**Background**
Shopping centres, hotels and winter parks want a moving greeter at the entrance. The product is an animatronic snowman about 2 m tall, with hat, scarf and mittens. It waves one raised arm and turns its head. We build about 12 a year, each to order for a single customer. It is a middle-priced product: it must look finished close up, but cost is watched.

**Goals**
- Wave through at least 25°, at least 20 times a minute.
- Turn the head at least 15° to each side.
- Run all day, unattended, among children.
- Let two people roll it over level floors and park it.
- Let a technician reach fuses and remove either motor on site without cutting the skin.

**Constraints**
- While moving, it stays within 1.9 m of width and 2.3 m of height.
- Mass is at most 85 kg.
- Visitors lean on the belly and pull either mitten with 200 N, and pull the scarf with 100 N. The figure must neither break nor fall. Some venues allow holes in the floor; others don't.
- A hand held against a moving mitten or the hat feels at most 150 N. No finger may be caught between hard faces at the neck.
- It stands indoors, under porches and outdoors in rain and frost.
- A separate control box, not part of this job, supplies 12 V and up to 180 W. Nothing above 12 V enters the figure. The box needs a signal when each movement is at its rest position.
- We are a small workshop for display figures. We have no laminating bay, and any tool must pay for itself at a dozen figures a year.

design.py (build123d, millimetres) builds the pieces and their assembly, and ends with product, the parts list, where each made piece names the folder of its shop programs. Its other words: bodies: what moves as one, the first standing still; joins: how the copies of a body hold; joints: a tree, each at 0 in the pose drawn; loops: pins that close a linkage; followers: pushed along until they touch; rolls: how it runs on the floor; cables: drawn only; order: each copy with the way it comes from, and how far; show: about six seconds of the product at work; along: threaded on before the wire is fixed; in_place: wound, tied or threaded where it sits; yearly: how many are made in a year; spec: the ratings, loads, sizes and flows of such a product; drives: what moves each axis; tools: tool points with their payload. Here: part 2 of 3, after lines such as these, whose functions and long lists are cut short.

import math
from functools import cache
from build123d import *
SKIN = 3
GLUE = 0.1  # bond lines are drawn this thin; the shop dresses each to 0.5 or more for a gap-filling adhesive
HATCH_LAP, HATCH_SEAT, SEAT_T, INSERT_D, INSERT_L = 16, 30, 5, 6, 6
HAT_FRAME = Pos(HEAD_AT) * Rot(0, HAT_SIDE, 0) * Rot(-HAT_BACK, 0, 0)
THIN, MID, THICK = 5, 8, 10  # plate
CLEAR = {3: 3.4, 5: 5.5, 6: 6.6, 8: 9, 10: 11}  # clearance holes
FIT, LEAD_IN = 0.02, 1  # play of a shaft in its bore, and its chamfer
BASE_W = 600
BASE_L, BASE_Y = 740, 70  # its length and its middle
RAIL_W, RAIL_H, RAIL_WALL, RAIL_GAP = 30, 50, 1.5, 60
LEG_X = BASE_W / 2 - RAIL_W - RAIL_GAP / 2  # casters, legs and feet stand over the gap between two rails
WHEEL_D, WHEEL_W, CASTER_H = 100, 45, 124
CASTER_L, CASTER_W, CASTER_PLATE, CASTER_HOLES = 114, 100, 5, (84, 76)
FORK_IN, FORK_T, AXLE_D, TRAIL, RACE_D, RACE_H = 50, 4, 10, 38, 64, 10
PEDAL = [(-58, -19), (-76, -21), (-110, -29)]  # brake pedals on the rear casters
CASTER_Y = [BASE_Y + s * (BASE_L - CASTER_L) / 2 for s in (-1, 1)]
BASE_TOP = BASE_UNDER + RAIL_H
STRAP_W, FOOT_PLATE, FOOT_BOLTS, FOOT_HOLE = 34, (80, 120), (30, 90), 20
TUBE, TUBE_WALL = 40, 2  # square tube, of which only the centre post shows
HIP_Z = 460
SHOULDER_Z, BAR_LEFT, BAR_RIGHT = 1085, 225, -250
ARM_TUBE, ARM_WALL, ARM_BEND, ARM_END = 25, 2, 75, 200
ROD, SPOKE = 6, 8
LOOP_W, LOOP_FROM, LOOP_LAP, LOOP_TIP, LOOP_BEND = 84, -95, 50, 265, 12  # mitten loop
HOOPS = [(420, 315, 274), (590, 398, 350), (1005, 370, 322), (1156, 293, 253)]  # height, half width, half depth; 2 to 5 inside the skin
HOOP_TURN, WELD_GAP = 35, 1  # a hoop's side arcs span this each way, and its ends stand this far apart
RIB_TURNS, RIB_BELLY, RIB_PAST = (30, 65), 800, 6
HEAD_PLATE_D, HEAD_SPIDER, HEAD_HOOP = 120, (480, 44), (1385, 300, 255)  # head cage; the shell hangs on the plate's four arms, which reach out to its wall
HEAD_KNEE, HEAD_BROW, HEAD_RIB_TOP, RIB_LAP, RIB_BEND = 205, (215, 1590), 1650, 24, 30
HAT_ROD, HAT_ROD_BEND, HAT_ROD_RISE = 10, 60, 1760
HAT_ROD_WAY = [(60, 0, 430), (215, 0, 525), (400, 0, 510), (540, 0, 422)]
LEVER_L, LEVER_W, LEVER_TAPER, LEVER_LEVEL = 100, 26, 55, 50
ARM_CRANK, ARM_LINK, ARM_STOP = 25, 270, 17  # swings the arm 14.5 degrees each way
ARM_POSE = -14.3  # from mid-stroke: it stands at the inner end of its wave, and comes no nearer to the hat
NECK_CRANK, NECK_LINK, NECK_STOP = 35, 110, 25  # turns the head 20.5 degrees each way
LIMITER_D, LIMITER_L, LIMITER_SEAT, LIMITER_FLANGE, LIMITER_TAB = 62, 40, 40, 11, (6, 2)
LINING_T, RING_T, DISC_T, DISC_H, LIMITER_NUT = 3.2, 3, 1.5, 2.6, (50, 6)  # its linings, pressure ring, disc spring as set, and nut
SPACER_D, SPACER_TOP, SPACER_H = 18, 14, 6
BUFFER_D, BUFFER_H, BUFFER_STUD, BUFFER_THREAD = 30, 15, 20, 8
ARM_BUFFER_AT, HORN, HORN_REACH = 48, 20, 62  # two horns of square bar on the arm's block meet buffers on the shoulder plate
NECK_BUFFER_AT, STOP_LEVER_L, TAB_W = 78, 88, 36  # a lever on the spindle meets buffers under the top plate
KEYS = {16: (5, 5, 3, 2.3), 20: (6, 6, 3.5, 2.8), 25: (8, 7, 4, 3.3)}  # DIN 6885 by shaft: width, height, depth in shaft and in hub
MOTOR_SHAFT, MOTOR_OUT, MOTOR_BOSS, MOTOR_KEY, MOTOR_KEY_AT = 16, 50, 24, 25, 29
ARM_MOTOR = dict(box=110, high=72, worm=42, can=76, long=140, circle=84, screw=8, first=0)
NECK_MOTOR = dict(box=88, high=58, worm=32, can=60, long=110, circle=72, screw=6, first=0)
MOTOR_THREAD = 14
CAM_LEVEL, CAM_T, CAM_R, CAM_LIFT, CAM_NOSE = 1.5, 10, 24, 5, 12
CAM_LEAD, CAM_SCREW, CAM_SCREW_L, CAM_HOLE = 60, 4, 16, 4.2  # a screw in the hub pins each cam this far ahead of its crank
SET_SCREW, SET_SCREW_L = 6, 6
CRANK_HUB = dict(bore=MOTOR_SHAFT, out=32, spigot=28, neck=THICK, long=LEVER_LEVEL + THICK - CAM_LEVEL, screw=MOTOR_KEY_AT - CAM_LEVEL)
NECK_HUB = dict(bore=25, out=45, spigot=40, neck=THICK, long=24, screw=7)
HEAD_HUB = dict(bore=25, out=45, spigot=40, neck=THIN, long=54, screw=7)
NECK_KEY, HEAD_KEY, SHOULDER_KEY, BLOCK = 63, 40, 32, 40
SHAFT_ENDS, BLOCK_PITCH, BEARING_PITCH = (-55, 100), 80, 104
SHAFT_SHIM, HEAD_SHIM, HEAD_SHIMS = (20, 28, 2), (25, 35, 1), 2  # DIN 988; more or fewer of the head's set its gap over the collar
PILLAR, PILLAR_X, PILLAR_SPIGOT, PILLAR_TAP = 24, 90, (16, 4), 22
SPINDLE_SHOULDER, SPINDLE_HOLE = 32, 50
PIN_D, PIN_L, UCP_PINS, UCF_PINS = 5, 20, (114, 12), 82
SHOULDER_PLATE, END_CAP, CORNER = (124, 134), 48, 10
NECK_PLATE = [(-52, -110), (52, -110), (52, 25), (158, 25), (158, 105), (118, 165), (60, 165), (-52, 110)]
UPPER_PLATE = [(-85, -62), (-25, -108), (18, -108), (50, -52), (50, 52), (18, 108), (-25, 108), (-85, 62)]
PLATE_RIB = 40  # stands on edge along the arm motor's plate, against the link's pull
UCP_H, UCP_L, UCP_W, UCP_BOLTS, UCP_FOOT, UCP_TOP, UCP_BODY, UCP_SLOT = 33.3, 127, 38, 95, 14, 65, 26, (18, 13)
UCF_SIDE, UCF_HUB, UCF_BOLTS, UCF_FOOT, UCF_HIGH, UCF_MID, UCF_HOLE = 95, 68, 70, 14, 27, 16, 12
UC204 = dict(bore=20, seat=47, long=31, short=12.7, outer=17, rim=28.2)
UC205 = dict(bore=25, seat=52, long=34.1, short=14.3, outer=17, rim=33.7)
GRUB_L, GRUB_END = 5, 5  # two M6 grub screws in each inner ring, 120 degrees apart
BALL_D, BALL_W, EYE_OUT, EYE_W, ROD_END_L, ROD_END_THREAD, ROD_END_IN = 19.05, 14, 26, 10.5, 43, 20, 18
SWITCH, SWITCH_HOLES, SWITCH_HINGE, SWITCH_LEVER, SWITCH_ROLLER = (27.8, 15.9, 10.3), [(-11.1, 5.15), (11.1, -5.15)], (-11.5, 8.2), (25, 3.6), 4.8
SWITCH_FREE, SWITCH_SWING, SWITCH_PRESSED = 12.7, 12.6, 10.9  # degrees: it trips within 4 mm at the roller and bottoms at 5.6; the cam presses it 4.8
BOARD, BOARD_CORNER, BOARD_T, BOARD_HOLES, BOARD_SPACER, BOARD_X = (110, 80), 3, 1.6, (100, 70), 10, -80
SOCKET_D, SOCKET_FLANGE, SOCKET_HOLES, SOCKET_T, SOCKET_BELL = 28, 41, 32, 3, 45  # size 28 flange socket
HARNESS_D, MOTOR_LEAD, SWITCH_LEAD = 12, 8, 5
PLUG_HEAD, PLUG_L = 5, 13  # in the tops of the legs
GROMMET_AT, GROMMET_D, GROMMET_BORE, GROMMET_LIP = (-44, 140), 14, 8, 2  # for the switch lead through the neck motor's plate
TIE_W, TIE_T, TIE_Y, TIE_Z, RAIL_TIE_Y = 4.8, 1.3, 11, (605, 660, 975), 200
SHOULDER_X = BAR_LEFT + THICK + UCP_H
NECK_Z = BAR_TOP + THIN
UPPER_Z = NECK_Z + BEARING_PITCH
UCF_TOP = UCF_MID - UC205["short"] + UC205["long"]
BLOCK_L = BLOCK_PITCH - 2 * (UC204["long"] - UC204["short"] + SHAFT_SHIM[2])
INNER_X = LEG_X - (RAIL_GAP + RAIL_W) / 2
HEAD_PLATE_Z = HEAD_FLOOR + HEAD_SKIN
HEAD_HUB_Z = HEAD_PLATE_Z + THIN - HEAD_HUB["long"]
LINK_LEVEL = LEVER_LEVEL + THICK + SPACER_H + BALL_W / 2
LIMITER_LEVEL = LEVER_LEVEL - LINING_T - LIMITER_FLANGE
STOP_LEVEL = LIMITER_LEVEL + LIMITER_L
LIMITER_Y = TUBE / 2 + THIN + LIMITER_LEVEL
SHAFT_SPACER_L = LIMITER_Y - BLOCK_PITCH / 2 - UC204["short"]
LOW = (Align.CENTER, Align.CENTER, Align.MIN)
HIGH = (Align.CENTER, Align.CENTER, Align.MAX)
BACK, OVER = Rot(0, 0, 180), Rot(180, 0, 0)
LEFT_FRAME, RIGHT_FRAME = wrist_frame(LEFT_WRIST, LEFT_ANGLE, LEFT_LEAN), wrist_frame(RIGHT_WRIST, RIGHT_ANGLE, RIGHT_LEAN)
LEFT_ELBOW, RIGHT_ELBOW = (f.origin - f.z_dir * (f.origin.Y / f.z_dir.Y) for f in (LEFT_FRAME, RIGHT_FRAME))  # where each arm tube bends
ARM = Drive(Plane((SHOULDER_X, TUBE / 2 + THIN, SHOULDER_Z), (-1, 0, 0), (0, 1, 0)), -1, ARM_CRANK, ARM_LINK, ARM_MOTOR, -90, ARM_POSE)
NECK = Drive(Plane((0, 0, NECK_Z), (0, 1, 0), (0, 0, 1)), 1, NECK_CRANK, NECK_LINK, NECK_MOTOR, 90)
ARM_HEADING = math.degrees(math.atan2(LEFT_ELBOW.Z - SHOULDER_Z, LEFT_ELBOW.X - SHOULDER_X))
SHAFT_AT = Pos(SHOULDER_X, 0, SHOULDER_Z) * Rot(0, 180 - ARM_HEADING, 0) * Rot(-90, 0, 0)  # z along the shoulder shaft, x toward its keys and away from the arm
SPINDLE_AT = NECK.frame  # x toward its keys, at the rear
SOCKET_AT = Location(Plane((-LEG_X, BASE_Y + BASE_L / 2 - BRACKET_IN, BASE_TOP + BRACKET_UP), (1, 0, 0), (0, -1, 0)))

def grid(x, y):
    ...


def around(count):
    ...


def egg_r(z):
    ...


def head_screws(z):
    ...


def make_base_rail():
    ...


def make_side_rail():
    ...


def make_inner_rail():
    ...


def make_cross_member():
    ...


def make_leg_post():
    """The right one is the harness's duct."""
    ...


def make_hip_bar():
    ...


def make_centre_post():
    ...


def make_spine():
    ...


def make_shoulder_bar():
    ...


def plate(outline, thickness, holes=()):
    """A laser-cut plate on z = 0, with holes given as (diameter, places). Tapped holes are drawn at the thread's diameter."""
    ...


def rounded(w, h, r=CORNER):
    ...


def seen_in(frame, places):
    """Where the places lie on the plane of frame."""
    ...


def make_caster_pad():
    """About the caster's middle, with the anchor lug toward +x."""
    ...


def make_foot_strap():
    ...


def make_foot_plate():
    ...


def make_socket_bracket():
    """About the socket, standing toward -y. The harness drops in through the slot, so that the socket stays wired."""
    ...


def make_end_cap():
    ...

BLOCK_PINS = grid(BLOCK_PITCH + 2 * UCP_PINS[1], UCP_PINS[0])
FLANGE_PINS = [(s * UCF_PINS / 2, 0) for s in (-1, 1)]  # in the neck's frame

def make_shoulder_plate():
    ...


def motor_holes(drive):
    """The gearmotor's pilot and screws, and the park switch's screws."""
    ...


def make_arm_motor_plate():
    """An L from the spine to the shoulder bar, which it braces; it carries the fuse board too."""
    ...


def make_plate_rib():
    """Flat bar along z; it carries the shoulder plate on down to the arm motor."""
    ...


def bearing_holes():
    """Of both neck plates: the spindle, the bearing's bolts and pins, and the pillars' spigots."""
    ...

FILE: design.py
def make_neck_motor_plate():
    with BuildSketch() as outline:
        Polygon(*NECK_PLATE, align=None)
        fillet(outline.vertices(), CORNER)
    return plate(outline.sketch, THIN, motor_holes(NECK) + bearing_holes() + [(GROMMET_D, seen_in(NECK.frame, [Pos(GROMMET_AT)]))])


def make_neck_top_plate():
    with BuildSketch() as outline:
        Polygon(*UPPER_PLATE, align=None)
        fillet(outline.vertices(), CORNER)
    return plate(outline.sketch, THIN, bearing_holes())


def pillar_outline():
    """A spigot at each end places it in its plate; the upper one ends at z = 0."""
    (d, long), c = PILLAR_SPIGOT, LEAD_IN / 2
    r, foot = d / 2 - GLUE, THIN - BEARING_PITCH - long
    return [(0, foot - long), (r - c, foot - long), (r, foot - long + c), (r, foot), (PILLAR / 2, foot), (PILLAR / 2, -long), (r, -long), (r, -c), (r - c, 0), (0, 0)]


def make_pillar():
    with BuildPart() as pillar:
        add(turned(pillar_outline()))
        Cylinder(5, PILLAR_TAP, align=HIGH, mode=Mode.SUBTRACT)  # M10
        Cylinder(4.25, PILLAR_TAP + 6, align=HIGH, mode=Mode.SUBTRACT)
    return pillar.part


def make_buffer_tab():
    """About the buffer's stud, hanging from the neck's top plate at +y."""
    foot = BEARING_PITCH - THIN - STOP_LEVEL - THICK / 2
    with BuildSketch() as outline:
        Circle(TAB_W / 2)
        Rectangle(TAB_W, foot, align=(Align.CENTER, Align.MIN))
    return plate(outline.sketch, THICK, [(BUFFER_THREAD, [(0, 0)])])


# ================================================================ bent rod and tube
def bent(path, d, wall=0):
    with BuildPart() as rod:
        with BuildSketch(Plane(path @ 0, z_dir=path % 0)):
            Circle(d / 2)
            if wall:
                Circle(d / 2 - wall, mode=Mode.SUBTRACT)
        sweep(path=path)
    return rod.part


def cornered(points, radius):
    with BuildLine() as line:
        FilletPolyline(*points, radius=radius)
    return line.wire()


def hoop_arcs(a, b):
    """An oval of four arcs: the radius at its sides, and at front and back."""
    c, s = math.cos(math.radians(HOOP_TURN)), math.sin(math.radians(HOOP_TURN))
    more = (a - b) / (c + s - 1)
    return a - more * c, a - more * c + more


def hoop_reach(hoop, turn):
    """How far the hoop's centre line lies from the axis, turn degrees from the front."""
    z, a, b = hoop
    small, large = hoop_arcs(a, b)
    way = Vector(0, 1).rotate(Axis.Z, -turn)
    joint = Vector(a - small, 0) + Vector(small, 0).rotate(Axis.Z, HOOP_TURN)
    centre, r = (Vector(a - small, 0), small) if way.cross(joint).Z > 0 else (Vector(0, b - large), large)
    return way.dot(centre) + math.sqrt(r ** 2 - centre.length ** 2 + way.dot(centre) ** 2)


def hoop_path(hoop):
    """Its ends meet at the end of a side arc."""
    z, a, b = hoop
    small, large = hoop_arcs(a, b)
    with BuildLine() as line:
        CenterArc((a - small, 0), small, -HOOP_TURN, 2 * HOOP_TURN)
        CenterArc((0, b - large), large, HOOP_TURN, 180 - 2 * HOOP_TURN)
        CenterArc((small - a, 0), small, 180 - HOOP_TURN, 2 * HOOP_TURN)
        CenterArc((0, large - b), large, 180 + HOOP_TURN, 180 - 2 * HOOP_TURN - math.degrees(WELD_GAP / large))
    return line.wire()


def make_hip_hoop():
    return bent(hoop_path(HOOPS[0]), ROD)


def make_belly_hoop():
    return bent(hoop_path(HOOPS[1]), ROD)


def make_chest_hoop():
    return bent(hoop_path(HOOPS[2]), ROD)


def make_shoulder_hoop():
    return bent(hoop_path(HOOPS[3]), ROD)


def make_head_hoop():
    return bent(hoop_path(HEAD_HOOP), ROD)


def rib_path(turn):
    """Three tangent arcs in the xz plane that pass just inside the four hoops."""
    hoops = [Vector(hoop_reach(hoop, turn), 0, hoop[0]) for hoop in HOOPS]
    belly = Vector(hoops[1].X * egg_r(RIB_BELLY) / egg_r(hoops[1].Z) - ROD, 0, RIB_BELLY)
    ways = [Vector(0, 0, 1)] * 4
    for _ in range(4):  # each pass sets the rib square to its own slope at the hoops
        low, a, b, high = (p - Vector(way.Z, 0, -way.X) * ROD for p, way in zip(hoops, ways))
        middle = Edge.make_three_point_arc(a, belly, b)
        under, over = Edge.make_tangent_arc(a, -(middle % 0), low), Edge.make_tangent_arc(b, middle % 1, high)
        ways = [-(under % 1), middle % 0, middle % 1, over % 1]
    return Wire([Edge.make_line(low - ways[0] * RIB_PAST, low), Edge.make_tangent_arc(low, ways[0], a), middle, over, Edge.make_line(high, high + ways[3] * RIB_PAST)])


def make_front_rib():
    return bent(rib_path(RIB_TURNS[0]), ROD)


def make_side_rib():
    return bent(rib_path(RIB_TURNS[1]), ROD)


def spoke_span(k, side):
    """From the tube that it stands on to hoop k, at the side or in front."""
    z, a, b = HOOPS[k]
    return TUBE / 2 + (LEG_X if side and z < HIP_Z else 0), (a if side else b) - ROD / 2 - GLUE


def spoke(k, side):
    start, end = spoke_span(k, side)
    with BuildPart() as rod:
        Cylinder(SPOKE / 2, end - start, align=LOW)
    return rod.part


def make_hip_side_spoke():
    return spoke(0, True)


def make_hip_spoke():
    return spoke(0, False)


def make_belly_side_spoke():
    return spoke(1, True)


def make_belly_spoke():
    return spoke(1, False)


def make_chest_side_spoke():
    return spoke(2, True)


def make_chest_spoke():
    return spoke(2, False)


def left_tube_path():
    return cornered([(SHAFT_AT * Pos(-BLOCK / 2, 0, 0)).position, LEFT_ELBOW, LEFT_FRAME.from_local_coords((0, 0, ARM_END))], ARM_BEND)


def right_tube_path():
    return cornered([(BAR_RIGHT - THIN, 0, RIGHT_ELBOW.Z), RIGHT_ELBOW, RIGHT_FRAME.from_local_coords((0, 0, ARM_END))], ARM_BEND)


def make_left_arm_tube():
    return bent(left_tube_path(), ARM_TUBE, ARM_WALL)


def make_right_arm_tube():
    return bent(right_tube_path(), ARM_TUBE, ARM_WALL)


def loop_path():
    """In a wrist's frame: two legs along the arm tube, which spread into the mitten."""
    near, far, top = (ARM_TUBE + ROD) / 2 + FIT, LOOP_W / 2, LOOP_TIP - LOOP_W / 2
    leg = [(near, 0, LOOP_FROM), (near, 0, LOOP_FROM + LOOP_LAP), (far, 0, 0), (far, 0, top)]
    with BuildLine() as line:
        FilletPolyline(*leg, radius=LOOP_BEND)
        ThreePointArc(leg[-1], (0, 0, LOOP_TIP), (-far, 0, top))
        FilletPolyline(*[(-x, y, z) for x, y, z in reversed(leg)], radius=LOOP_BEND)
    return line.wire()


def make_mitten_loop():
    return bent(loop_path(), ROD)


def head_rib_path():
    """In the xz plane: from the head plate along the floor, up inside the hoop, and in to the hat rod."""
    floor, reach, rod = HEAD_PLATE_Z + THIN + ROD / 2, hoop_reach(HEAD_HOOP, 45) - ROD - GLUE, (HAT_ROD + ROD) / 2 + FIT
    way = [(HEAD_PLATE_D / 2 - RIB_LAP, floor), (HEAD_KNEE, floor), (reach, HEAD_HOOP[0] - RIB_LAP), (reach, HEAD_HOOP[0] + RIB_LAP), HEAD_BROW, (rod, HEAD_RIB_TOP), (rod, HEAD_RIB_TOP + 2 * RIB_LAP)]
    return cornered([(x, 0, z) for x, z in way], RIB_BEND)


def make_head_rib():
    return bent(head_rib_path(), ROD)


def hat_rod_path():
    return cornered([(0, 0, HEAD_RIB_TOP), (0, 0, HAT_ROD_RISE)] + [(HAT_FRAME * Pos(p)).position for p in HAT_ROD_WAY], HAT_ROD_BEND)


def make_hat_rod():
    return bent(hat_rod_path(), HAT_ROD)


def make_head_plate():
    with BuildSketch() as outline:
        Circle(HEAD_PLATE_D / 2)
        for turn in (-45, 45):
            SlotOverall(*HEAD_SPIDER, rotation=turn)
        fillet([v for v in outline.vertices() if abs(Vector(v).length - HEAD_PLATE_D / 2) < 1 and min(abs(v.X), abs(v.Y)) > 1], CORNER)
    return plate(outline.sketch, THIN, [(HEAD_HUB["spigot"], [(0, 0)]), (6, head_screws(0))])


# ================================================================ shafts, hubs and levers
def turned(outline):
    """A piece turned about z from its outline (radius, z)."""
    with BuildPart() as piece:
        with BuildSketch(Plane.XZ):
            Polygon(*outline, align=None)
        revolve(axis=Axis.Z)
    return piece.part


def key_seat(d, z):
    """On the floor of a keyway in a shaft of diameter d, z outward and x along the shaft."""
    return Plane((d / 2 - KEYS[d][2], 0, z), (0, 0, 1), (1, 0, 0))


def key_body(d, length):
    """A parallel key to DIN 6885 A."""
    with BuildPart() as key:
        with BuildSketch():
            SlotOverall(length, KEYS[d][0])
        extrude(amount=KEYS[d][1])
    return key.part


def keyed_shaft(outline, d, keys):
    with BuildPart() as shaft:
        add(turned(outline))
        for z, length in keys:
            add(key_seat(d, z).location * key_body(d, length), mode=Mode.SUBTRACT)
    return shaft.part


SHAFT_KEYS = [(0, SHOULDER_KEY), (LIMITER_Y + LEAD_IN + SHOULDER_KEY / 2, SHOULDER_KEY)]
SPINDLE_KEYS = [((LIMITER_LEVEL + STOP_LEVEL + NECK_HUB["long"]) / 2, NECK_KEY), (HEAD_HUB_Z - NECK_Z + 2 * LEAD_IN + HEAD_KEY / 2, HEAD_KEY)]


def shaft_outline():
    r, (a, b) = (UC204["bore"] - FIT) / 2, SHAFT_ENDS
    return [(0, a), (r - LEAD_IN, a), (r, a + LEAD_IN), (r, b - LEAD_IN), (r - LEAD_IN, b), (0, b)]


def make_shoulder_shaft():
    return keyed_shaft(shaft_outline(), UC204["bore"], SHAFT_KEYS)


def spindle_outline():
    """Its shoulder stands on the upper bearing, and carries the head's hub on shims."""
    r, big = (UC205["bore"] - FIT) / 2, SPINDLE_SHOULDER / 2
    seat, shims, top = BEARING_PITCH + UCF_TOP, HEAD_HUB_Z - HEAD_SHIMS * HEAD_SHIM[2] - NECK_Z, HEAD_PLATE_Z - NECK_Z
    return [(0, 0), (r - LEAD_IN, 0), (r, LEAD_IN), (r, seat), (big, seat), (big, shims), (r, shims), (r, top - LEAD_IN), (r - LEAD_IN, top), (0, top)]


def make_neck_spindle():
    return keyed_shaft(spindle_outline(), UC205["bore"], SPINDLE_KEYS)


def keyed_bore(blank, d, screw):
    """Cuts the keyway toward +x, and the tapped hole for the set screw over it."""
    w, _, _, deep = KEYS[d]
    with BuildPart() as hub:
        add(blank)
        Box(d / 2 + deep, w, 200, align=(Align.MIN, Align.CENTER, Align.CENTER), mode=Mode.SUBTRACT)
        with Locations(Pos(d / 2 + deep, 0, screw) * Rot(0, 90, 0)):
            Cylinder(SET_SCREW / 2, 20, align=LOW, mode=Mode.SUBTRACT)
    return hub.part


def set_screw_on(d, z):
    """Where the set screw stands, with its tip on the key."""
    return key_seat(d, z).location * Pos(0, 0, KEYS[d][1] + SET_SCREW_L)


def hub_outline(hub):
    bore, out, spigot, top, c = hub["bore"] / 2, hub["out"] / 2 - FIT, hub["spigot"] / 2 - GLUE, hub["long"], LEAD_IN / 2
    return [(bore + c, 0), (out - c, 0), (out, c), (out, top - hub["neck"]), (spigot, top - hub["neck"]), (spigot, top - c), (spigot - c, top), (bore + c, top), (bore, top - c), (bore, c)]


def hub_body(hub):
    return keyed_bore(turned(hub_outline(hub)), hub["bore"], hub["screw"])


CAM_PIN = Pos(0, 0, CAM_T / 2) * Rot(0, 0, CAM_LEAD) * Rot(0, 90, 0)  # z out along the cam's screw, in the crank hub's frame


def make_crank_hub():
    with BuildPart() as hub:
        add(hub_body(CRANK_HUB))
        with Locations(CAM_PIN):
            Cylinder(CAM_SCREW / 2, CAM_R, align=LOW, mode=Mode.SUBTRACT)  # M4
    return hub.part


def make_shaft_spacer():
    """An offcut of the arms' tube, between the rear bearing and the limiter."""
    with BuildPart() as spacer:
        Cylinder(ARM_TUBE / 2, SHAFT_SPACER_L, align=LOW)
        Hole(ARM_TUBE / 2 - ARM_WALL)
    return spacer.part


def make_neck_hub():
    return hub_body(NECK_HUB)


def make_head_hub():
    return hub_body(HEAD_HUB)


def make_arm_block():
    """The left arm's hub, from square bar."""
    with BuildPart() as block:
        Box(BLOCK, BLOCK, BLOCK_L)
        Hole(UC204["bore"] / 2)
        chamfer(block.edges().filter_by(GeomType.CIRCLE), LEAD_IN / 2)
    return keyed_bore(block.part, UC204["bore"], 0)


def horn_seat(side):
    """The place of the upper (1) or lower (-1) horn, its mitre and its length. It stands upright when it meets its buffer."""
    turn = -side * ARM_STOP - ARM_POSE
    mitre, x = side * (ARM_HEADING - turn), BUFFER_H + HORN / 2 - UCP_H
    foot = (BLOCK / 2 + x * math.sin(math.radians(mitre))) / math.cos(math.radians(mitre))
    return Pos(SHOULDER_X, 0, SHOULDER_Z) * Rot(0, -turn, 0) * Rot(90 - 90 * side, 0, 0) * Pos(x, 0, foot), mitre, HORN_REACH - foot


def horn(side):
    """Along z, from the middle of its mitred foot."""
    _, mitre, length = horn_seat(side)
    with BuildPart() as bar:
        with Locations((0, 0, length)):
            Box(HORN, HORN, length + HORN, align=HIGH)
        split(bisect_by=Plane.XY.rotated((0, -mitre, 0)))
    return bar.part


def make_upper_horn():
    return horn(1)


def make_lower_horn():
    return horn(-1)


def lever(bore, length, boss=None, pin=True):
    """A crank or rocker along x; the link's bolt is screwed into its end."""
    boss = boss or bore / 2 + MID
    slope = math.asin((boss - LEVER_W / 2) / min(length, LEVER_TAPER))
    c, s, end = math.cos(slope), math.sin(slope), LEVER_W / 2
    with BuildSketch() as outline:
        with BuildLine():
            waist = min(length, LEVER_TAPER) + end * s
            ThreePointArc((boss * s, boss * c), (-boss, 0), (boss * s, -boss * c))
            if length > LEVER_TAPER:
                for side in (-1, 1):
                    Polyline((boss * s, side * boss * c), (waist - end * (1 - c) * c / s, side * end), (length, side * end))
                ThreePointArc((length, end), (length + end, 0), (length, -end))
            else:
                for side in (-1, 1):
                    Line((boss * s, side * boss * c), (waist, side * end * c))
                ThreePointArc((waist, end * c), (length + end, 0), (waist, -end * c))
        make_face()
    return plate(outline.sketch, THICK, [(bore, [(0, 0)])] + [(10, [(length, 0)])] * pin)


def make_arm_crank():
    return lever(CRANK_HUB["spigot"], ARM_CRANK)


def make_neck_crank():
    return lever(CRANK_HUB["spigot"], NECK_CRANK)


def make_arm_rocker():
    """Its boss lies between the limiter's linings."""
    return lever(LIMITER_SEAT + 2 * GLUE, LEVER_L, LIMITER_D / 2)


def make_neck_lever():
    """The same blank as the arm's rocker."""
    return make_arm_rocker()


def make_stop_lever():
    return lever(NECK_HUB["spigot"], STOP_LEVER_L, pin=False)


def spacer_outline():
    return [(5.1, 0), (SPACER_D / 2, 0), (SPACER_D / 2, SPACER_H - (SPACER_D - SPACER_TOP) / 2), (SPACER_TOP / 2, SPACER_H), (5.1, SPACER_H)]


def make_link_spacer():
    """Its top is wider than the ball's face. The pins are tightened to 30 N m, which presses it with 340 MPa."""
    return turned(spacer_outline())


def cam_outline():
    """A round with one lobe toward +x, whose flanks are tangent to both."""
    centre = CAM_R + CAM_LIFT - CAM_NOSE
    s = (CAM_R - CAM_NOSE) / centre
    c = math.sqrt(1 - s ** 2)
    with BuildSketch() as outline:
        with BuildLine():
            ThreePointArc((CAM_R * s, CAM_R * c), (-CAM_R, 0), (CAM_R * s, -CAM_R * c))
            ThreePointArc((centre + CAM_NOSE * s, CAM_NOSE * c), (CAM_R + CAM_LIFT, 0), (centre + CAM_NOSE * s, -CAM_NOSE * c))
            for side in (-1, 1):
                Line((CAM_R * s, side * CAM_R * c), (centre + CAM_NOSE * s, side * CAM_NOSE * c))
        make_face()
    return outline.sketch


def make_park_cam():
    with BuildPart() as cam:
        extrude(cam_outline(), amount=CAM_T)
        Hole(CRANK_HUB["out"] / 2)
        with Locations(Pos(0, 0, CAM_T / 2) * Rot(0, -90, 0)):
            Cylinder(CAM_HOLE / 2, 2 * CAM_R, align=LOW, mode=Mode.SUBTRACT)
    return cam.part


def make_fuse_board():
    return plate(rounded(*BOARD, BOARD_CORNER), BOARD_T, [(3.2, grid(*BOARD_HOLES))])


# ================================================================ bought parts
def caster_plate():
    return plate(rounded(CASTER_L, CASTER_W, 8), CASTER_PLATE, [(CLEAR[8], grid(*CASTER_HOLES))]).moved(Pos(0, 0, -CASTER_PLATE))


def caster_fork(top, trail, length):
    """A crown and two legs of pressed steel, with the axle bolt; the plate's top is z = 0."""
    axle = (-trail, WHEEL_D / 2 - CASTER_H)
    with BuildPart() as fork:
        with BuildSketch(Plane.YZ):
            with Locations((0, top - CASTER_H)):
                RectangleRounded(FORK_IN + 2 * FORK_T, 2 * CASTER_H, 2 * FORK_T)
                RectangleRounded(FORK_IN, 2 * (CASTER_H - FORK_T), FORK_T, mode=Mode.SUBTRACT)
        extrude(amount=WHEEL_D, both=True)
        with BuildSketch(Plane.XZ):
            Polygon((length / 2, top), (-length / 2 - 0.8 * trail, top), (-length / 2 - 0.8 * trail, top - RACE_H), (axle[0] - 14, axle[1] - 14), (axle[0] + 14, axle[1] - 14), (length / 2, top - RACE_H), align=None)
            fillet(vertices().group_by(Axis.Y)[0], 12)
        extrude(amount=WHEEL_D, both=True, mode=Mode.INTERSECT)
        with BuildSketch(Plane.XZ):
            with Locations(axle):
                Circle(AXLE_D / 2)
        extrude(amount=FORK_IN / 2 + FORK_T + 9, both=True)
        for side in (-1, 1):  # bolt head and nut
            with BuildSketch(Plane((axle[0], side * (FORK_IN / 2 + FORK_T), axle[1]), (1, 0, 0), (0, side, 0))):
                RegularPolygon(0.8 * AXLE_D, 6, major_radius=False)
            extrude(amount=0.65 * AXLE_D)
    return fork.part


def make_fixed_caster_bracket():
    with BuildPart() as bracket:
        add(caster_plate())
        add(caster_fork(1 - CASTER_PLATE, 0, RACE_D))
    return bracket.part

def make_swivel_caster_plate():
    with BuildPart() as top:
        add(caster_plate())
        with Locations((0, 0, -CASTER_PLATE)):  # upper ball race and king pin
            Cone(0.46 * RACE_D, 0.4 * RACE_D, RACE_H / 2 - 0.2, align=HIGH)
            Cylinder(6, RACE_H + FORK_T + 1, align=HIGH)
        with Locations((0, 0, -CASTER_PLATE - RACE_H - FORK_T - 0.2)):
            Cylinder(9, 2.5, align=HIGH)
    return top.part


def make_swivel_caster_fork():
    crown = -CASTER_PLATE - RACE_H
    with BuildPart() as fork:
        add(caster_fork(crown, TRAIL, RACE_D))
        with Locations((0, 0, crown)):  # lower ball race
            Cone(RACE_D / 2, 0.46 * RACE_D, RACE_H / 2, align=LOW)
            Cylinder(6.1, 3 * RACE_H, mode=Mode.SUBTRACT)
        with BuildSketch(Plane.XZ):  # the brake pedal is drawn released, as part of the fork
            Polygon(*[(x, z + 1) for x, z in PEDAL], *[(x, z - 2) for x, z in reversed(PEDAL)], align=None)
        extrude(amount=WHEEL_W / 2, both=True)
    return fork.part


def make_caster_wheel():
    """Polyurethane tread on a nylon centre, about z."""
    with BuildPart() as wheel:
        Cylinder(WHEEL_D / 2, WHEEL_W)
        fillet(wheel.edges().filter_by(GeomType.CIRCLE), 0.2 * WHEEL_W)
        with Locations((0, 0, -WHEEL_W / 2), (0, 0, WHEEL_W / 2)):
            Cylinder(0.33 * WHEEL_D, 0.5 * WHEEL_W, mode=Mode.SUBTRACT)
        Cylinder(1.2 * AXLE_D, FORK_IN - 0.4)
        Hole(AXLE_D / 2 + 0.1)
    return wheel.part


def gearmotor(box, high, worm, can, long, circle, screw, first):
    """A brushed motor on a worm gearbox, under its mounting face z = 0; the motor lies toward +x."""
    axis = Plane((0, worm, -can / 2 - 2), (0, 1, 0), (1, 0, 0))
    with BuildPart() as case:
        with Locations((0, 0, -4)):
            Cylinder(box / 2, high - 4, align=HIGH)
        fillet(case.edges().filter_by(GeomType.CIRCLE), 8)
        with PolarLocations(circle / 2, 3, first):
            Cylinder(1.2 * screw, MOTOR_THREAD + 6, align=HIGH)
        Cylinder(MOTOR_BOSS, 6, align=HIGH)
        Cylinder(MOTOR_BOSS / 2, THIN - 1, align=LOW)  # pilot
        with BuildSketch(axis.offset(-0.4 * box)):  # worm housing
            Circle(0.3 * can)
        extrude(amount=0.9 * box)
        add(axis.location * turned([(0, box / 2 - 6), (can / 2 - 6, box / 2 - 6), (can / 2, box / 2), (can / 2, box / 2 + long - 8), (can / 2 - 8, box / 2 + long), (12, box / 2 + long), (10, box / 2 + long + 6), (0, box / 2 + long + 6)]))
        with Locations((0, 0, THIN)):
            Cylinder(MOTOR_SHAFT / 2 + 2.05, high / 2, align=HIGH, mode=Mode.SUBTRACT)
        with PolarLocations(circle / 2, 3, first):
            Cylinder(screw / 2, MOTOR_THREAD, align=HIGH, mode=Mode.SUBTRACT)
    return case.part


def make_arm_gearmotor():
    return gearmotor(**ARM_MOTOR)


def make_neck_gearmotor():
    return gearmotor(**NECK_MOTOR)


def make_gearmotor_shaft():
    """With its key, from the face of the motor plate; the crank's hub stands on its shoulder."""
    r, tip = (MOTOR_SHAFT - FIT) / 2, MOTOR_OUT - THIN
    with BuildPart() as shaft:
        add(turned([(0, -24), (r + 2, -24), (r + 2, CAM_LEVEL), (r, CAM_LEVEL), (r, tip - LEAD_IN), (r - LEAD_IN, tip), (0, tip)]))
        add(key_seat(MOTOR_SHAFT, MOTOR_KEY_AT).location * key_body(MOTOR_SHAFT, MOTOR_KEY))
    return shaft.part


def grub_places(bore, long, short, **_):
    """The tops of the grub screws, whose tips bear on the shaft."""
    return [Pos(0, 0, long - short - GRUB_END) * Rot(0, 0, turn) * Pos((bore - FIT) / 2 + GRUB_L, 0, 0) * Rot(0, 90, 0) for turn in (30, 150)]


def insert_rings(bore, seat, long, short, outer, rim):
    """The outer and the inner ring of a bearing insert, about its middle; the long end with the grub screws is toward +z."""
    with BuildPart() as outside:
        Cylinder(seat / 2 + 1, outer)
        Hole(rim / 2 + 0.05)
        with Locations((0, 0, -outer / 2), (0, 0, outer / 2)):  # seals
            Cylinder(0.2 * rim + 0.3 * seat, 2.4, mode=Mode.SUBTRACT)
    with BuildPart() as inside:
        with Locations((0, 0, -short)):
            Cylinder(rim / 2, long, align=LOW)
        Hole(bore / 2)
        chamfer(inside.edges().filter_by(GeomType.CIRCLE), 0.6)
        with Locations(*grub_places(bore, long, short)):
            Cylinder(SET_SCREW / 2, GRUB_L + 1, align=HIGH, mode=Mode.SUBTRACT)
    return outside.part, inside.part


def make_pillow_block():
    """UCP204, about its shaft, which is z; the foot is toward -y."""
    hub = UCP_TOP - UCP_H
    with BuildPart() as housing:
        with BuildSketch(Plane((0, -UCP_H, 0), (1, 0, 0), (0, 1, 0))):
            RectangleRounded(UCP_L, UCP_W, 0.3 * UCP_W)
            with Locations((-UCP_BOLTS / 2, 0), (UCP_BOLTS / 2, 0)):
                SlotOverall(*UCP_SLOT, mode=Mode.SUBTRACT)
            with Locations(*[(s * UCP_PINS[0] / 2, UCP_PINS[1]) for s in (-1, 1)]):
                Circle(PIN_D / 2, mode=Mode.SUBTRACT)
        extrude(amount=UCP_FOOT)
        with BuildSketch():
            Circle(hub)
            Polygon((-1.1 * hub, UCP_FOOT / 2 - UCP_H), (1.1 * hub, UCP_FOOT / 2 - UCP_H), (hub, 0), (-hub, 0), align=None)
        extrude(amount=UCP_BODY / 2, both=True)
        with Locations(Rot(0, 0, 75) * Rot(-90, 0, 0)):  # grease nipple
            Cylinder(3.5, hub + 2, align=LOW)
            Cylinder(2.2, hub + 4.5, align=LOW)
        Cylinder(UC204["seat"] / 2, 2 * UCP_W, mode=Mode.SUBTRACT)
        add(insert_rings(**UC204)[0])
    return housing.part


def make_pillow_block_ring():
    return insert_rings(**UC204)[1]


def make_flange_bearing():
    """UCF205, standing on z = 0."""
    with BuildPart() as housing:
        extrude(rounded(UCF_SIDE, UCF_SIDE, (UCF_SIDE - UCF_BOLTS) / 2), amount=UCF_FOOT)
        with Locations((0, 0, UCF_FOOT)):
            Cone(UCF_HUB / 2 - 0.5, 0.46 * UCF_HUB, UCF_HIGH - UCF_FOOT, align=LOW)
        with Locations(Pos(0, 0, (UCF_FOOT + UCF_HIGH) / 2 + 1) * Rot(90, 0, 0)):  # grease nipple
            Cylinder(3.5, UCF_HUB / 2 + 4, align=LOW)
            Cylinder(2.2, UCF_HUB / 2 + 8, align=LOW)
        Hole(UC205["seat"] / 2)
        with Locations(*grid(UCF_BOLTS, UCF_BOLTS)):
            Hole(UCF_HOLE / 2)
        with Locations(*FLANGE_PINS):
            Hole(PIN_D / 2)
        add(Pos(0, 0, UCF_MID) * insert_rings(**UC205)[0])
    return housing.part


def make_flange_bearing_ring():
    return insert_rings(**UC205)[1]


def make_shim_ring(bore, out, t):
    """DIN 988."""
    return turned([(bore / 2 + 0.03, 0), (out / 2, 0), (out / 2, t), (bore / 2 + 0.03, t)])


def make_spring_pin():
    """ISO 8752."""
    with BuildPart() as pin:
        Cylinder(PIN_D / 2, PIN_L, align=HIGH)
        chamfer(pin.edges().filter_by(GeomType.CIRCLE), LEAD_IN / 2)
        Hole(0.3 * PIN_D)
        Box(0.6, PIN_D, PIN_L, align=(Align.CENTER, Align.MIN, Align.MAX), mode=Mode.SUBTRACT)
    return pin.part


def make_rod_end():
    """About the ball, whose bore is z; the shank points to +x."""
    foot = Plane.YZ.offset(ROD_END_L)
    with BuildPart() as body:
        Cylinder(EYE_OUT / 2, EYE_W)
        fillet(body.edges().filter_by(GeomType.CIRCLE), 1.5)
        with BuildSketch(foot):
            Circle(7.5)
        extrude(amount=EYE_OUT / 2 - 1.5 - ROD_END_L)
        with BuildSketch(foot):
            RegularPolygon(8.5, 6, major_radius=False)
        extrude(amount=-6.5)
        with BuildSketch(foot):
            Circle(5)
        extrude(amount=-ROD_END_THREAD, mode=Mode.SUBTRACT)
        Sphere(BALL_D / 2 + 0.03, mode=Mode.SUBTRACT)
    return body.part


def make_rod_end_ball():
    with BuildPart() as ball:
        Sphere(BALL_D / 2)
        Box(BALL_D, BALL_D, BALL_W, mode=Mode.INTERSECT)
        Hole(5)
    return ball.part


def link_rod_length(drive):
    return drive.link - 2 * (ROD_END_L - ROD_END_IN)


def threaded_rod(d, length):
    return turned([(0, 0), (d / 2 - 0.6, 0), (d / 2, -0.6), (d / 2, 0.6 - length), (d / 2 - 0.6, -length), (0, -length)])


def make_arm_link_rod():
    return threaded_rod(10, link_rod_length(ARM))


def make_neck_link_rod():
    return threaded_rod(10, link_rod_length(NECK))


def limiter_hub(bore):
    """On z = 0: flange, seat for the rocker, and thread, with a groove for the pressure ring's tab."""
    r, seat, out, c = bore / 2, LIMITER_SEAT / 2, LIMITER_D / 2, LEAD_IN / 2
    with BuildPart() as hub:
        add(turned([(r + c, 0), (out - c, 0), (out, c), (out, LIMITER_FLANGE), (seat, LIMITER_FLANGE), (seat, LIMITER_L - c), (seat - c, LIMITER_L), (r + c, LIMITER_L), (r, LIMITER_L - c), (r, c)]))
        with Locations((-seat, 0, LIMITER_L)):
            Box(2 * LIMITER_TAB[1], LIMITER_TAB[0], LIMITER_L - LIMITER_FLANGE - LINING_T - THICK, align=HIGH, mode=Mode.SUBTRACT)
    return keyed_bore(hub.part, bore, LIMITER_FLANGE / 2)


def make_arm_limiter():
    return limiter_hub(UC204["bore"])


def make_neck_limiter():
    return limiter_hub(UC205["bore"])


def limiter_washer(thickness):
    r = LIMITER_SEAT / 2 + GLUE
    return turned([(r, 0), (LIMITER_D / 2, 0), (LIMITER_D / 2, thickness), (r, thickness)])


def make_limiter_lining():
    return limiter_washer(LINING_T)


def make_limiter_ring():
    """Its tab keeps the rocker's slip away from spring and nut."""
    with BuildPart() as pressure:
        add(limiter_washer(RING_T))
        with Locations((-LIMITER_SEAT / 2, 0, 0)):
            Box(2 * (LIMITER_TAB[1] - GLUE), LIMITER_TAB[0] - 2 * GLUE, RING_T, align=LOW)
    return pressure.part


def make_limiter_disc():
    """The disc spring, as the nut presses it."""
    r, out = LIMITER_SEAT / 2 + 3 * GLUE, LIMITER_D / 2 - LEAD_IN
    return turned([(r, DISC_H - DISC_T), (out - LEAD_IN, 0), (out, 0), (out, DISC_T), (r + LEAD_IN, DISC_H), (r, DISC_H)])


def make_limiter_nut():
    return nut(LIMITER_SEAT, *LIMITER_NUT)


def make_park_switch():
    """V3 case on z = 0, its lever toward +y."""
    long, high, thick = SWITCH
    with BuildPart() as body:
        add(plate(rounded(long, high, 1), thick, [(3.1, SWITCH_HOLES)]))
        with Locations(*[(*SWITCH_HINGE, z) for z in (1.2, thick - 1.2)]):
            Box(3, 2.6, 2.4)
        with Locations((*SWITCH_HINGE, thick / 2)):
            Cylinder(0.8, thick - 2, mode=Mode.SUBTRACT)
        with Locations((-9, -high / 2 - 4, thick / 2)):  # common
            Box(0.5, 8, 4.8)
        with Locations(*[(long / 2 + 4, y, thick / 2) for y in (4.5, -1.5)]):  # normally closed, normally open
            Box(8, 0.5, 4.8)
    return body.part


def make_park_switch_lever():
    """About its hinge, lying flat toward +x."""
    x, y = SWITCH_LEVER
    with BuildPart() as arm:
        Cylinder(0.7, SWITCH[2] - 2.2)
        with Locations((x / 2, 0.65, 0)):
            Box(x, 0.5, 4.4)
        with Locations(*[(x - 1.5, y / 2 + 0.4, z) for z in (-1.95, 1.95)]):
            Box(3, y, 0.5)
        with Locations(SWITCH_LEVER):
            Cylinder(SWITCH_ROLLER / 2, 3.2)
            Cylinder(0.8, 5)
    return arm.part


def make_buffer_stud():
    return turned([(0, 2), (BUFFER_D / 2, 2), (BUFFER_D / 2, 0), *shank(BUFFER_THREAD, BUFFER_STUD)])


def make_buffer_rubber():
    with BuildPart() as rubber:
        with Locations((0, 0, 2)):
            Cylinder(BUFFER_D / 2, BUFFER_H - 2, align=LOW)
        fillet(rubber.edges().sort_by(Axis.Z)[-1], 2)
    return rubber.part


def make_inlet_socket():
    """Flange under z = 0, keyed coupling below it, and above it the sealed endbell that grips the harness."""
    r = SOCKET_D / 2
    with BuildPart() as socket:
        add(Pos(0, 0, -SOCKET_T) * plate(rounded(SOCKET_FLANGE, SOCKET_FLANGE, 4), SOCKET_T, [(CLEAR[3], grid(SOCKET_HOLES, SOCKET_HOLES))]))
        add(turned([(0, SOCKET_BELL), (r - 5, SOCKET_BELL), (r - 4, SOCKET_BELL - 10), (r, SOCKET_BELL - 15), (r, -20), (r - 2, -20), (r - 2, -6), (0, -6)]))
        with Locations((r - 2, 0, -6)):
            Box(2.5, 3, 14, align=HIGH)
        with Locations((0, 0, -6), *[(7 * c, 7 * s, -6) for c, s in around(6)]):
            Cylinder(1.25, 11, align=HIGH)
    return socket.part


def cable_tie(w, h, wall, at):
    """Round a tube and the cable on its right side."""
    a, b, r = w / 2, h / 2, HARNESS_D / 2
    with BuildPart() as tie:
        with BuildSketch() as band:
            Polygon((a, -b), (a, b), (-a, b), (-a - 2 * r - 1, at + r), (-a - 2 * r - 1, at - r), (-a, -b), align=None)
            fillet(band.vertices(), 2 * wall - 0.2)
            inside = band.sketch
            offset(amount=TIE_T)
            add(inside, mode=Mode.SUBTRACT)
        extrude(amount=TIE_W / 2, both=True)
        with Locations((0, b, 0)):
            Box(8, 5.6, 7.9, align=(Align.CENTER, Align.MIN, Align.CENTER))
    return tie.part


def make_cable_tie():
    return cable_tie(TUBE, TUBE, TUBE_WALL, TIE_Y)


def make_rail_tie():
    return cable_tie(RAIL_W, RAIL_H, RAIL_WALL, 0)


def make_leg_plug():
    """A plug for square tube, whose end is z = 0. Its ribs are drawn as they lie, folded against the tube"""
    inside = TUBE - 2 * TUBE_WALL
    with BuildPart() as plug:
        extrude(rounded(TUBE, TUBE, 2 * TUBE_WALL), amount=PLUG_HEAD)
        extrude(rounded(inside, inside, TUBE_WALL), amount=-PLUG_L)
        chamfer(plug.faces().sort_by(Axis.Z)[0].edges(), LEAD_IN)
        fillet(plug.faces().sort_by(Axis.Z)[-1].edges(), 0.4 * PLUG_HEAD)
        extrude(rounded(inside - 4, inside - 4, 1), amount=-PLUG_L, mode=Mode.SUBTRACT)
    return plug.part


def make_leg_grommet():
    """Such a plug in rubber, with a hole for the harness."""
    with BuildPart() as grommet:
        add(make_leg_plug())
        Hole(HARNESS_D / 2 + 0.5)
    return grommet.part


def grommet_body(d, bore, wall):
    """About the middle of its wall: a collar above, and a tapered bead below that is pushed through."""
    r, half, lip = d / 2, wall / 2, GROMMET_LIP
    return turned([(bore / 2, half + lip), (r + lip, half + lip), (r + lip, half), (r, half), (r, -half), (r + 0.4 * lip, -half), (r - 0.4 * lip, -half - lip), (bore / 2, -half - lip)])


def make_plate_grommet():
    return grommet_body(GROMMET_D, GROMMET_BORE, THIN)


def make_foot_grommet():
    """Grips the harness, and shuts the leg."""
    return grommet_body(FOOT_HOLE, HARNESS_D, THICK)


def make_collar_plug():
    return grommet_body(GROMMET_D, 0, SKIN)


def make_board_spacer():
    return turned([(1.6, 0), (3, 0), (3, BOARD_SPACER), (1.6, BOARD_SPACER)])


def make_threaded_insert():
    return turned([(2.5, 0), (INSERT_D / 2, 0), (INSERT_D / 2, -INSERT_L), (2.5, -INSERT_L)])


def hex_socket(head, af, top, deep):
    with BuildPart() as screw:
        add(head)
        with BuildSketch(Plane.XY.offset(top)):
            RegularPolygon(af / 2, 6, major_radius=False)
        extrude(amount=-deep, mode=Mode.SUBTRACT)
    return screw.part


def shank(d, length):
    return [(d / 2, 0), (d / 2, 0.1 * d - length), (0.4 * d, -length), (0, -length)]


def make_cap_screw(d, length):
    """ISO 4762."""
    head, af = {3: (5.5, 2.5), 6: (10, 5), 8: (13, 6), 10: (16, 8)}[d]
    return hex_socket(turned([(0, d), (0.45 * head, d), (head / 2, 0.9 * d), (head / 2, 0), *shank(d, length)]), af, d, 0.55 * d)


def make_button_screw():
    """ISO 7380 M5 x 10."""
    return hex_socket(turned([(0, 2.75), (1.9, 2.75), (3.4, 2), (4.3, 1.1), (4.75, 0.4), (4.75, 0), *shank(5, 10)]), 3, 2.75, 2)


def make_set_screw(length=SET_SCREW_L, d=SET_SCREW):
    """ISO 4026."""
    return hex_socket(turned([(0, 0), *shank(d, length)]), d / 2, 0, 2.3)


def hexagon(af, high):
    with BuildPart() as block:
        with BuildSketch():
            RegularPolygon(af / 2, 6, major_radius=False)
        extrude(amount=high)
        Cone(0.475 * af + 1.732 * high, 0.475 * af, high, align=LOW, mode=Mode.INTERSECT)
    return block.part


def make_flange_bolt(length, d=10):
    """DIN 6921."""
    af, high, flange, edge = {6: (10, 6.6, 14.2, 1.1), 10: (15, 9.2, 22.3, 1.5)}[d]
    with BuildPart() as bolt:
        add(hexagon(af, high))
        add(turned([(0, 2 * edge), (af / 2 - 0.1, 2 * edge), (flange / 2, edge), (flange / 2, 0), *shank(d, length)]))
    return bolt.part


def nut(d, af, high, more=None):
    with BuildPart() as body:
        add(hexagon(af, high))
        if more:
            add(turned(more))
        Hole(d / 2)
    return body.part


def make_flange_nut():
    """DIN 6923 M10."""
    return nut(10, 15, 10, [(0, 0), (10.9, 0), (10.9, 1.5), (7.4, 3), (0, 3)])


def make_lock_nut():
    """ISO 7040 M10."""
    af, high, top = 16, 8.4, 11.4
    return nut(10, af, high, [(0, high), (0.47 * af, high), (0.4 * af, top), (0, top)])


def make_jam_nut():
    """ISO 4035 M10."""
    return nut(10, 16, 5)


# ================================================================ where the copies stand
SIDES = (-1, 1)  # right, left
DRIVES = (ARM, NECK)
CASTERS = [Pos(x * LEG_X, y, CASTER_H) * Rot(0, 0, -90) for y in CASTER_Y for x in SIDES]  # two fixed in front, two swivels behind
WHEELS = [place * Pos(-TRAIL * (k > 1), 0, WHEEL_D / 2 - CASTER_H) * Rot(90, 0, 0) for k, place in enumerate(CASTERS)]
PILLOW_BLOCKS = [Location(Plane((SHOULDER_X, s * BLOCK_PITCH / 2, SHOULDER_Z), (0, 0, -s), (0, -s, 0))) for s in (-1, 1)]
FLANGE_BEARINGS = [NECK.frame * Pos(0, 0, level) for level in (0, BEARING_PITCH)]
LIMITERS = [SHAFT_AT * Pos(0, 0, LIMITER_Y), SPINDLE_AT * Pos(0, 0, LIMITER_LEVEL)]
LINING_Z = (LIMITER_FLANGE, LIMITER_FLANGE + LINING_T + THICK)
RING_Z = LINING_Z[1] + LINING_T
NECK_HUB_AT = SPINDLE_AT * Pos(0, 0, STOP_LEVEL + NECK_HUB["long"]) * OVER
HEAD_HUB_AT = SPINDLE_AT * Pos(0, 0, HEAD_HUB_Z - NECK_Z)
CRANK_HUBS = [d.crank * BACK * Pos(0, 0, CAM_LEVEL) for d in DRIVES]
EYES = ARM.eyes + NECK.eyes
# the buffers' seats, z toward what strikes them
ARM_BUFFERS = [Pos(BAR_LEFT + THICK, 0, SHOULDER_Z + s * ARM_BUFFER_AT) * Rot(0, 90, 0) for s in (1, -1)]
NECK_BUFFERS = [NECK.frame * Rot(0, 0, 180 + s * NECK_STOP) * Pos(NECK_BUFFER_AT, s * (LEVER_W / 2 + BUFFER_H), STOP_LEVEL + THICK / 2) * Rot(0, 0, 90 - 90 * s) * Rot(90, 0, 0) for s in (1, -1)]
BUFFERS = ARM_BUFFERS + NECK_BUFFERS
SWITCH_LEVERS = [d.switch * Pos(*SWITCH_HINGE, SWITCH[2] / 2) * Rot(0, 0, SWITCH_FREE - SWITCH_PRESSED) for d in DRIVES]
SET_SCREWS = [*[place * set_screw_on(MOTOR_SHAFT, CRANK_HUB["screw"]) for place in CRANK_HUBS],
              SHAFT_AT * set_screw_on(UC204["bore"], 0),
              LIMITERS[0] * set_screw_on(UC204["bore"], LIMITER_FLANGE / 2),
              NECK_HUB_AT * set_screw_on(UC205["bore"], NECK_HUB["screw"]),
              HEAD_HUB_AT * set_screw_on(UC205["bore"], HEAD_HUB["screw"]),
              LIMITERS[1] * set_screw_on(UC205["bore"], LIMITER_FLANGE / 2)]
CAM_SCREWS = [place * CAM_PIN * Pos(0, 0, CAM_R) for place in CRANK_HUBS]
LINK_RODS = [d.eyes[0] * Pos(ROD_END_L - ROD_END_IN, 0, 0) * Rot(0, -90, 0) for d in DRIVES]
RIBS = [[Rot(0, 0, a) for a in (turn - 90, 90 - turn, 90 + turn, 270 - turn)] for turn in RIB_TURNS]
HEAD_RIBS = [Rot(0, 0, 45 + 90 * k) for k in range(4)]


def upright(x, low, high):
    return Pos(x, 0, (low + high) / 2) * Rot(0, -90, 0)


def across(x, y=0, z=SHOULDER_Z):
    """A plane across the shoulder bar, z toward the left."""
    return Location(Plane((x, y, z), (0, 1, 0), (1, 0, 0)))


def spoke_places(k, side):
    return [Pos(0, 0, HOOPS[k][0]) * Rot(0, 0, turn + 90 * (not side)) * Pos(spoke_span(k, side)[0], 0, 0) * Rot(0, 90, 0) for turn in (0, 180)]


def copies(piece, places):
    return [place * piece for place in places]


if __name__ == "__main__":
    assembly = Compound(children=[
        *copies(make_base_rail(), [Pos(0, BASE_Y, 0) * Rot(0, 0, turn) * Pos(0, (BASE_L - RAIL_W) / 2, BASE_TOP - RAIL_H / 2) for turn in (0, 180)]),  # Base rail
        *copies(make_side_rail(), [Pos(0, BASE_Y, 0) * Rot(0, 0, turn) * Pos(0, (BASE_W - RAIL_W) / 2, BASE_TOP - RAIL_H / 2) for turn in (90, 270)]),  # Side rail
        *copies(make_inner_rail(), [Pos(s * INNER_X, BASE_Y, BASE_TOP - RAIL_H / 2) * Rot(0, 0, 90) for s in SIDES]),  # Inner rail
        Pos(0, 0, BASE_TOP - TUBE / 2) * make_cross_member(),  # Cross member-1
        *copies(make_caster_pad(), [place * Rot(0, 0, -90 if k % 2 else 90) for k, place in enumerate(CASTERS)]),  # Caster pad
        *copies(make_foot_strap(), [Pos(x, y, BASE_TOP - MID) for x, y in grid(2 * LEG_X, FOOT_BOLTS[1])]),  # Foot strap
        SOCKET_AT * make_socket_bracket(),  # Socket bracket-1
        *copies(make_fixed_caster_bracket(), CASTERS[:2]),  # Fixed caster bracket
        *copies(make_caster_wheel(), WHEELS[:2]),  # Fixed caster wheel
        *copies(make_swivel_caster_plate(), CASTERS[2:]),  # Swivel caster plate
        *copies(make_swivel_caster_fork(), CASTERS[2:]),  # Swivel caster fork
        *copies(make_caster_wheel(), WHEELS[2:]),  # Swivel caster wheel
        *copies(make_cap_screw(8, 14), [place * Pos(x, y, -CASTER_PLATE) * OVER for place in CASTERS for x, y in grid(*CASTER_HOLES)]),  # Caster screw
        *copies(make_flange_bolt(20), [Pos(s * LEG_X + x, y, BASE_TOP - MID) * OVER for s in SIDES for x, y in grid(*FOOT_BOLTS)]),  # Foot bolt

        *copies(make_foot_plate(), [Pos(s * LEG_X, 0, BASE_TOP) for s in SIDES]),  # Foot plate
        *copies(make_leg_post(), [upright(s * LEG_X, BASE_TOP + THICK, HIP_Z + TUBE / 2) for s in SIDES]),  # Leg post
        Pos(0, 0, HIP_Z) * make_hip_bar(),  # Hip bar-1
        upright(0, BASE_TOP, HIP_Z - TUBE / 2) * make_centre_post(),  # Centre post-1
        upright(0, HIP_Z, SHOULDER_Z) * make_spine(),  # Spine-1
        Pos((BAR_LEFT + BAR_RIGHT) / 2, 0, SHOULDER_Z) * make_shoulder_bar(),  # Shoulder bar-1
        across(BAR_RIGHT - THIN) * make_end_cap(),  # End cap-1
        across(BAR_LEFT) * make_shoulder_plate(),  # Shoulder plate-1
        ARM.frame * Pos(0, 0, -THIN) * make_arm_motor_plate(),  # Arm motor plate-1
        Pos(BAR_LEFT + THIN / 2, (TUBE + PLATE_RIB) / 2, SHOULDER_Z - SHOULDER_PLATE[1] / 2) * make_plate_rib(),  # Plate rib-1
        NECK.frame * Pos(0, 0, -THIN) * make_neck_motor_plate(),  # Neck motor plate-1
        *copies(make_pillar(), [Pos(s * PILLAR_X, 0, UPPER_Z - THIN + PILLAR_SPIGOT[1]) for s in SIDES]),  # Pillar
        Pos(0, 0, HOOPS[0][0]) * make_hip_hoop(),  # Hip hoop-1
        Pos(0, 0, HOOPS[1][0]) * make_belly_hoop(),  # Belly hoop-1
        Pos(0, 0, HOOPS[2][0]) * make_chest_hoop(),  # Chest hoop-1
        Pos(0, 0, HOOPS[3][0]) * make_shoulder_hoop(),  # Shoulder hoop-1
        *copies(make_front_rib(), RIBS[0]),  # Front rib
        *copies(make_side_rib(), RIBS[1]),  # Side rib
        *copies(make_hip_side_spoke(), spoke_places(0, True)),  # Hip side spoke
        *copies(make_hip_spoke(), spoke_places(0, False)),  # Hip spoke
        *copies(make_belly_side_spoke(), spoke_places(1, True)),  # Belly side spoke
        *copies(make_belly_spoke(), spoke_places(1, False)),  # Belly spoke
        *copies(make_chest_side_spoke(), spoke_places(2, True)),  # Chest side spoke
        *copies(make_chest_spoke(), spoke_places(2, False)),  # Chest spoke
        Location() * make_right_arm_tube(),  # Right arm tube-1
        *copies(make_mitten_loop(), [RIGHT_FRAME.location, LEFT_FRAME.location]),  # Mitten loop

        *copies(make_pillow_block(), PILLOW_BLOCKS),  # Pillow block
        *copies(make_pillow_block_ring(), PILLOW_BLOCKS),  # Pillow block ring
        *copies(make_set_screw(GRUB_L), [place * grub for place in PILLOW_BLOCKS for grub in grub_places(**UC204)]),  # Pillow block grub
        *copies(make_flange_bolt(25), [across(BAR_LEFT + THICK + UCP_FOOT, y, SHOULDER_Z + z) for y, z in grid(BLOCK_PITCH, UCP_BOLTS)]),  # Pillow block bolt
        *copies(make_spring_pin(), [across(BAR_LEFT + THICK + UCP_FOOT, y, SHOULDER_Z + z) for y, z in BLOCK_PINS]),  # Pillow block pin
        SHAFT_AT * make_shoulder_shaft(),  # Shoulder shaft-1
        *copies(key_body(UC204["bore"], SHOULDER_KEY), [SHAFT_AT * key_seat(UC204["bore"], z).location for z, _ in SHAFT_KEYS]),  # Shoulder key
        SHAFT_AT * make_arm_block(),  # Arm block-1
        Location() * make_left_arm_tube(),  # Left arm tube-1
        horn_seat(1)[0] * make_upper_horn(),  # Upper horn-1
        horn_seat(-1)[0] * make_lower_horn(),  # Lower horn-1
        *copies(make_shim_ring(*SHAFT_SHIM), [SHAFT_AT * Rot(turn, 0, 0) * Pos(0, 0, BLOCK_L / 2) for turn in (180, 0)]),  # Shaft shim
        LIMITERS[0] * Pos(0, 0, -SHAFT_SPACER_L) * make_shaft_spacer(),  # Shaft spacer-1
        LIMITERS[0] * make_arm_limiter(),  # Arm limiter-1
        ARM.rocker * make_arm_rocker(),  # Arm rocker-1

        *copies(make_flange_bearing(), FLANGE_BEARINGS),  # Flange bearing
        *copies(make_flange_bearing_ring(), [place * Pos(0, 0, UCF_MID) for place in FLANGE_BEARINGS]),  # Flange bearing ring
        *copies(make_set_screw(GRUB_L), [place * Pos(0, 0, UCF_MID) * grub for place in FLANGE_BEARINGS for grub in grub_places(**UC205)]),  # Flange bearing grub
        *copies(make_flange_bolt(30), [place * Pos(x, y, UCF_FOOT) for place in FLANGE_BEARINGS for x, y in grid(UCF_BOLTS, UCF_BOLTS)]),  # Flange bearing bolt
        *copies(make_flange_nut(), [place * Pos(x, y, -THIN) * OVER for place in FLANGE_BEARINGS for x, y in grid(UCF_BOLTS, UCF_BOLTS)]),  # Flange nut
        *copies(make_spring_pin(), [place * Pos(x, y, UCF_FOOT) for place in FLANGE_BEARINGS for x, y in FLANGE_PINS]),  # Flange bearing pin
        FLANGE_BEARINGS[1] * Pos(0, 0, -THIN) * make_neck_top_plate(),  # Neck top plate-1
        *copies(make_buffer_tab(), [place * Pos(0, 0, -THICK) for place in NECK_BUFFERS]),  # Buffer tab
        *copies(make_flange_bolt(20), [Pos(s * PILLAR_X, 0, UPPER_Z) for s in SIDES]),  # Pillar bolt
        SPINDLE_AT * make_neck_spindle(),  # Neck spindle-1
        SPINDLE_AT * key_seat(UC205["bore"], SPINDLE_KEYS[0][0]).location * key_body(UC205["bore"], NECK_KEY),  # Neck key-1
        SPINDLE_AT * key_seat(UC205["bore"], SPINDLE_KEYS[1][0]).location * key_body(UC205["bore"], HEAD_KEY),  # Head key-1
        *copies(make_shim_ring(*HEAD_SHIM), [Pos(0, 0, HEAD_HUB_Z - (HEAD_SHIMS - k) * HEAD_SHIM[2]) for k in range(HEAD_SHIMS)]),  # Head shim
        NECK_HUB_AT * make_neck_hub(),  # Neck hub-1
        SPINDLE_AT * Pos(0, 0, STOP_LEVEL) * BACK * make_stop_lever(),  # Stop lever-1
        LIMITERS[1] * make_neck_limiter(),  # Neck limiter-1
        NECK.rocker * make_neck_lever(),  # Neck lever-1
        *copies(make_limiter_lining(), [place * Pos(0, 0, z) for place in LIMITERS for z in LINING_Z]),  # Limiter lining
        *copies(make_limiter_ring(), [place * Pos(0, 0, RING_Z) for place in LIMITERS]),  # Limiter ring
        *copies(make_limiter_disc(), [place * Pos(0, 0, RING_Z + RING_T) for place in LIMITERS]),  # Limiter disc
        *copies(make_limiter_nut(), [place * Pos(0, 0, RING_Z + RING_T + DISC_H) for place in LIMITERS]),  # Limiter nut

        ARM.gearbox * make_arm_gearmotor(),  # Arm gearmotor-1
        ARM.crank * BACK * make_gearmotor_shaft(),  # Arm gearmotor shaft-1
        *copies(make_cap_screw(ARM_MOTOR["screw"], 16), ARM.screws),  # Arm motor screw
        NECK.gearbox * make_neck_gearmotor(),  # Neck gearmotor-1
        NECK.crank * BACK * make_gearmotor_shaft(),  # Neck gearmotor shaft-1
        *copies(make_cap_screw(NECK_MOTOR["screw"], 16), NECK.screws),  # Neck motor screw
        *copies(make_crank_hub(), CRANK_HUBS),  # Crank hub
        ARM.crank * Pos(0, 0, LEVER_LEVEL) * make_arm_crank(),  # Arm crank-1
        NECK.crank * Pos(0, 0, LEVER_LEVEL) * make_neck_crank(),  # Neck crank-1
        *copies(make_park_cam(), [d.cam * Pos(0, 0, CAM_LEVEL) for d in DRIVES]),  # Park cam
        *copies(make_set_screw(), SET_SCREWS),  # Set screw
        *copies(make_set_screw(CAM_SCREW_L, CAM_SCREW), CAM_SCREWS),  # Cam screw

        *copies(make_rod_end(), EYES),  # Rod end
        *copies(make_rod_end_ball(), EYES),  # Rod end ball
        *copies(make_jam_nut(), [place * Pos(ROD_END_L, 0, 0) * Rot(0, 90, 0) for place in EYES]),  # Jam nut
        LINK_RODS[0] * make_arm_link_rod(),  # Arm link rod-1
        LINK_RODS[1] * make_neck_link_rod(),  # Neck link rod-1
        *copies(make_link_spacer(), [place * Pos(0, 0, -BALL_W / 2 - SPACER_H) for place in EYES]),  # Link spacer
        *copies(make_cap_screw(10, 30), [d.eyes[0] * Pos(0, 0, BALL_W / 2) for d in DRIVES]),  # Crank pin
        *copies(make_cap_screw(10, 45), [d.eyes[1] * Pos(0, 0, BALL_W / 2) for d in DRIVES]),  # Lever pin
        *copies(make_lock_nut(), [d.eyes[1] * Pos(0, 0, LEVER_LEVEL - LINK_LEVEL) * OVER for d in DRIVES]),  # Lever pin nut
        *copies(make_buffer_stud(), BUFFERS),  # Buffer stud
        *copies(make_buffer_rubber(), BUFFERS),  # Buffer rubber
        *copies(make_park_switch(), [d.switch for d in DRIVES]),  # Park switch
        *copies(make_park_switch_lever(), SWITCH_LEVERS),  # Park switch lever
        *copies(make_cap_screw(3, 14), [place * Pos(0, 0, SWITCH[2]) for d in DRIVES for place in d.switch_screws]),  # Switch screw
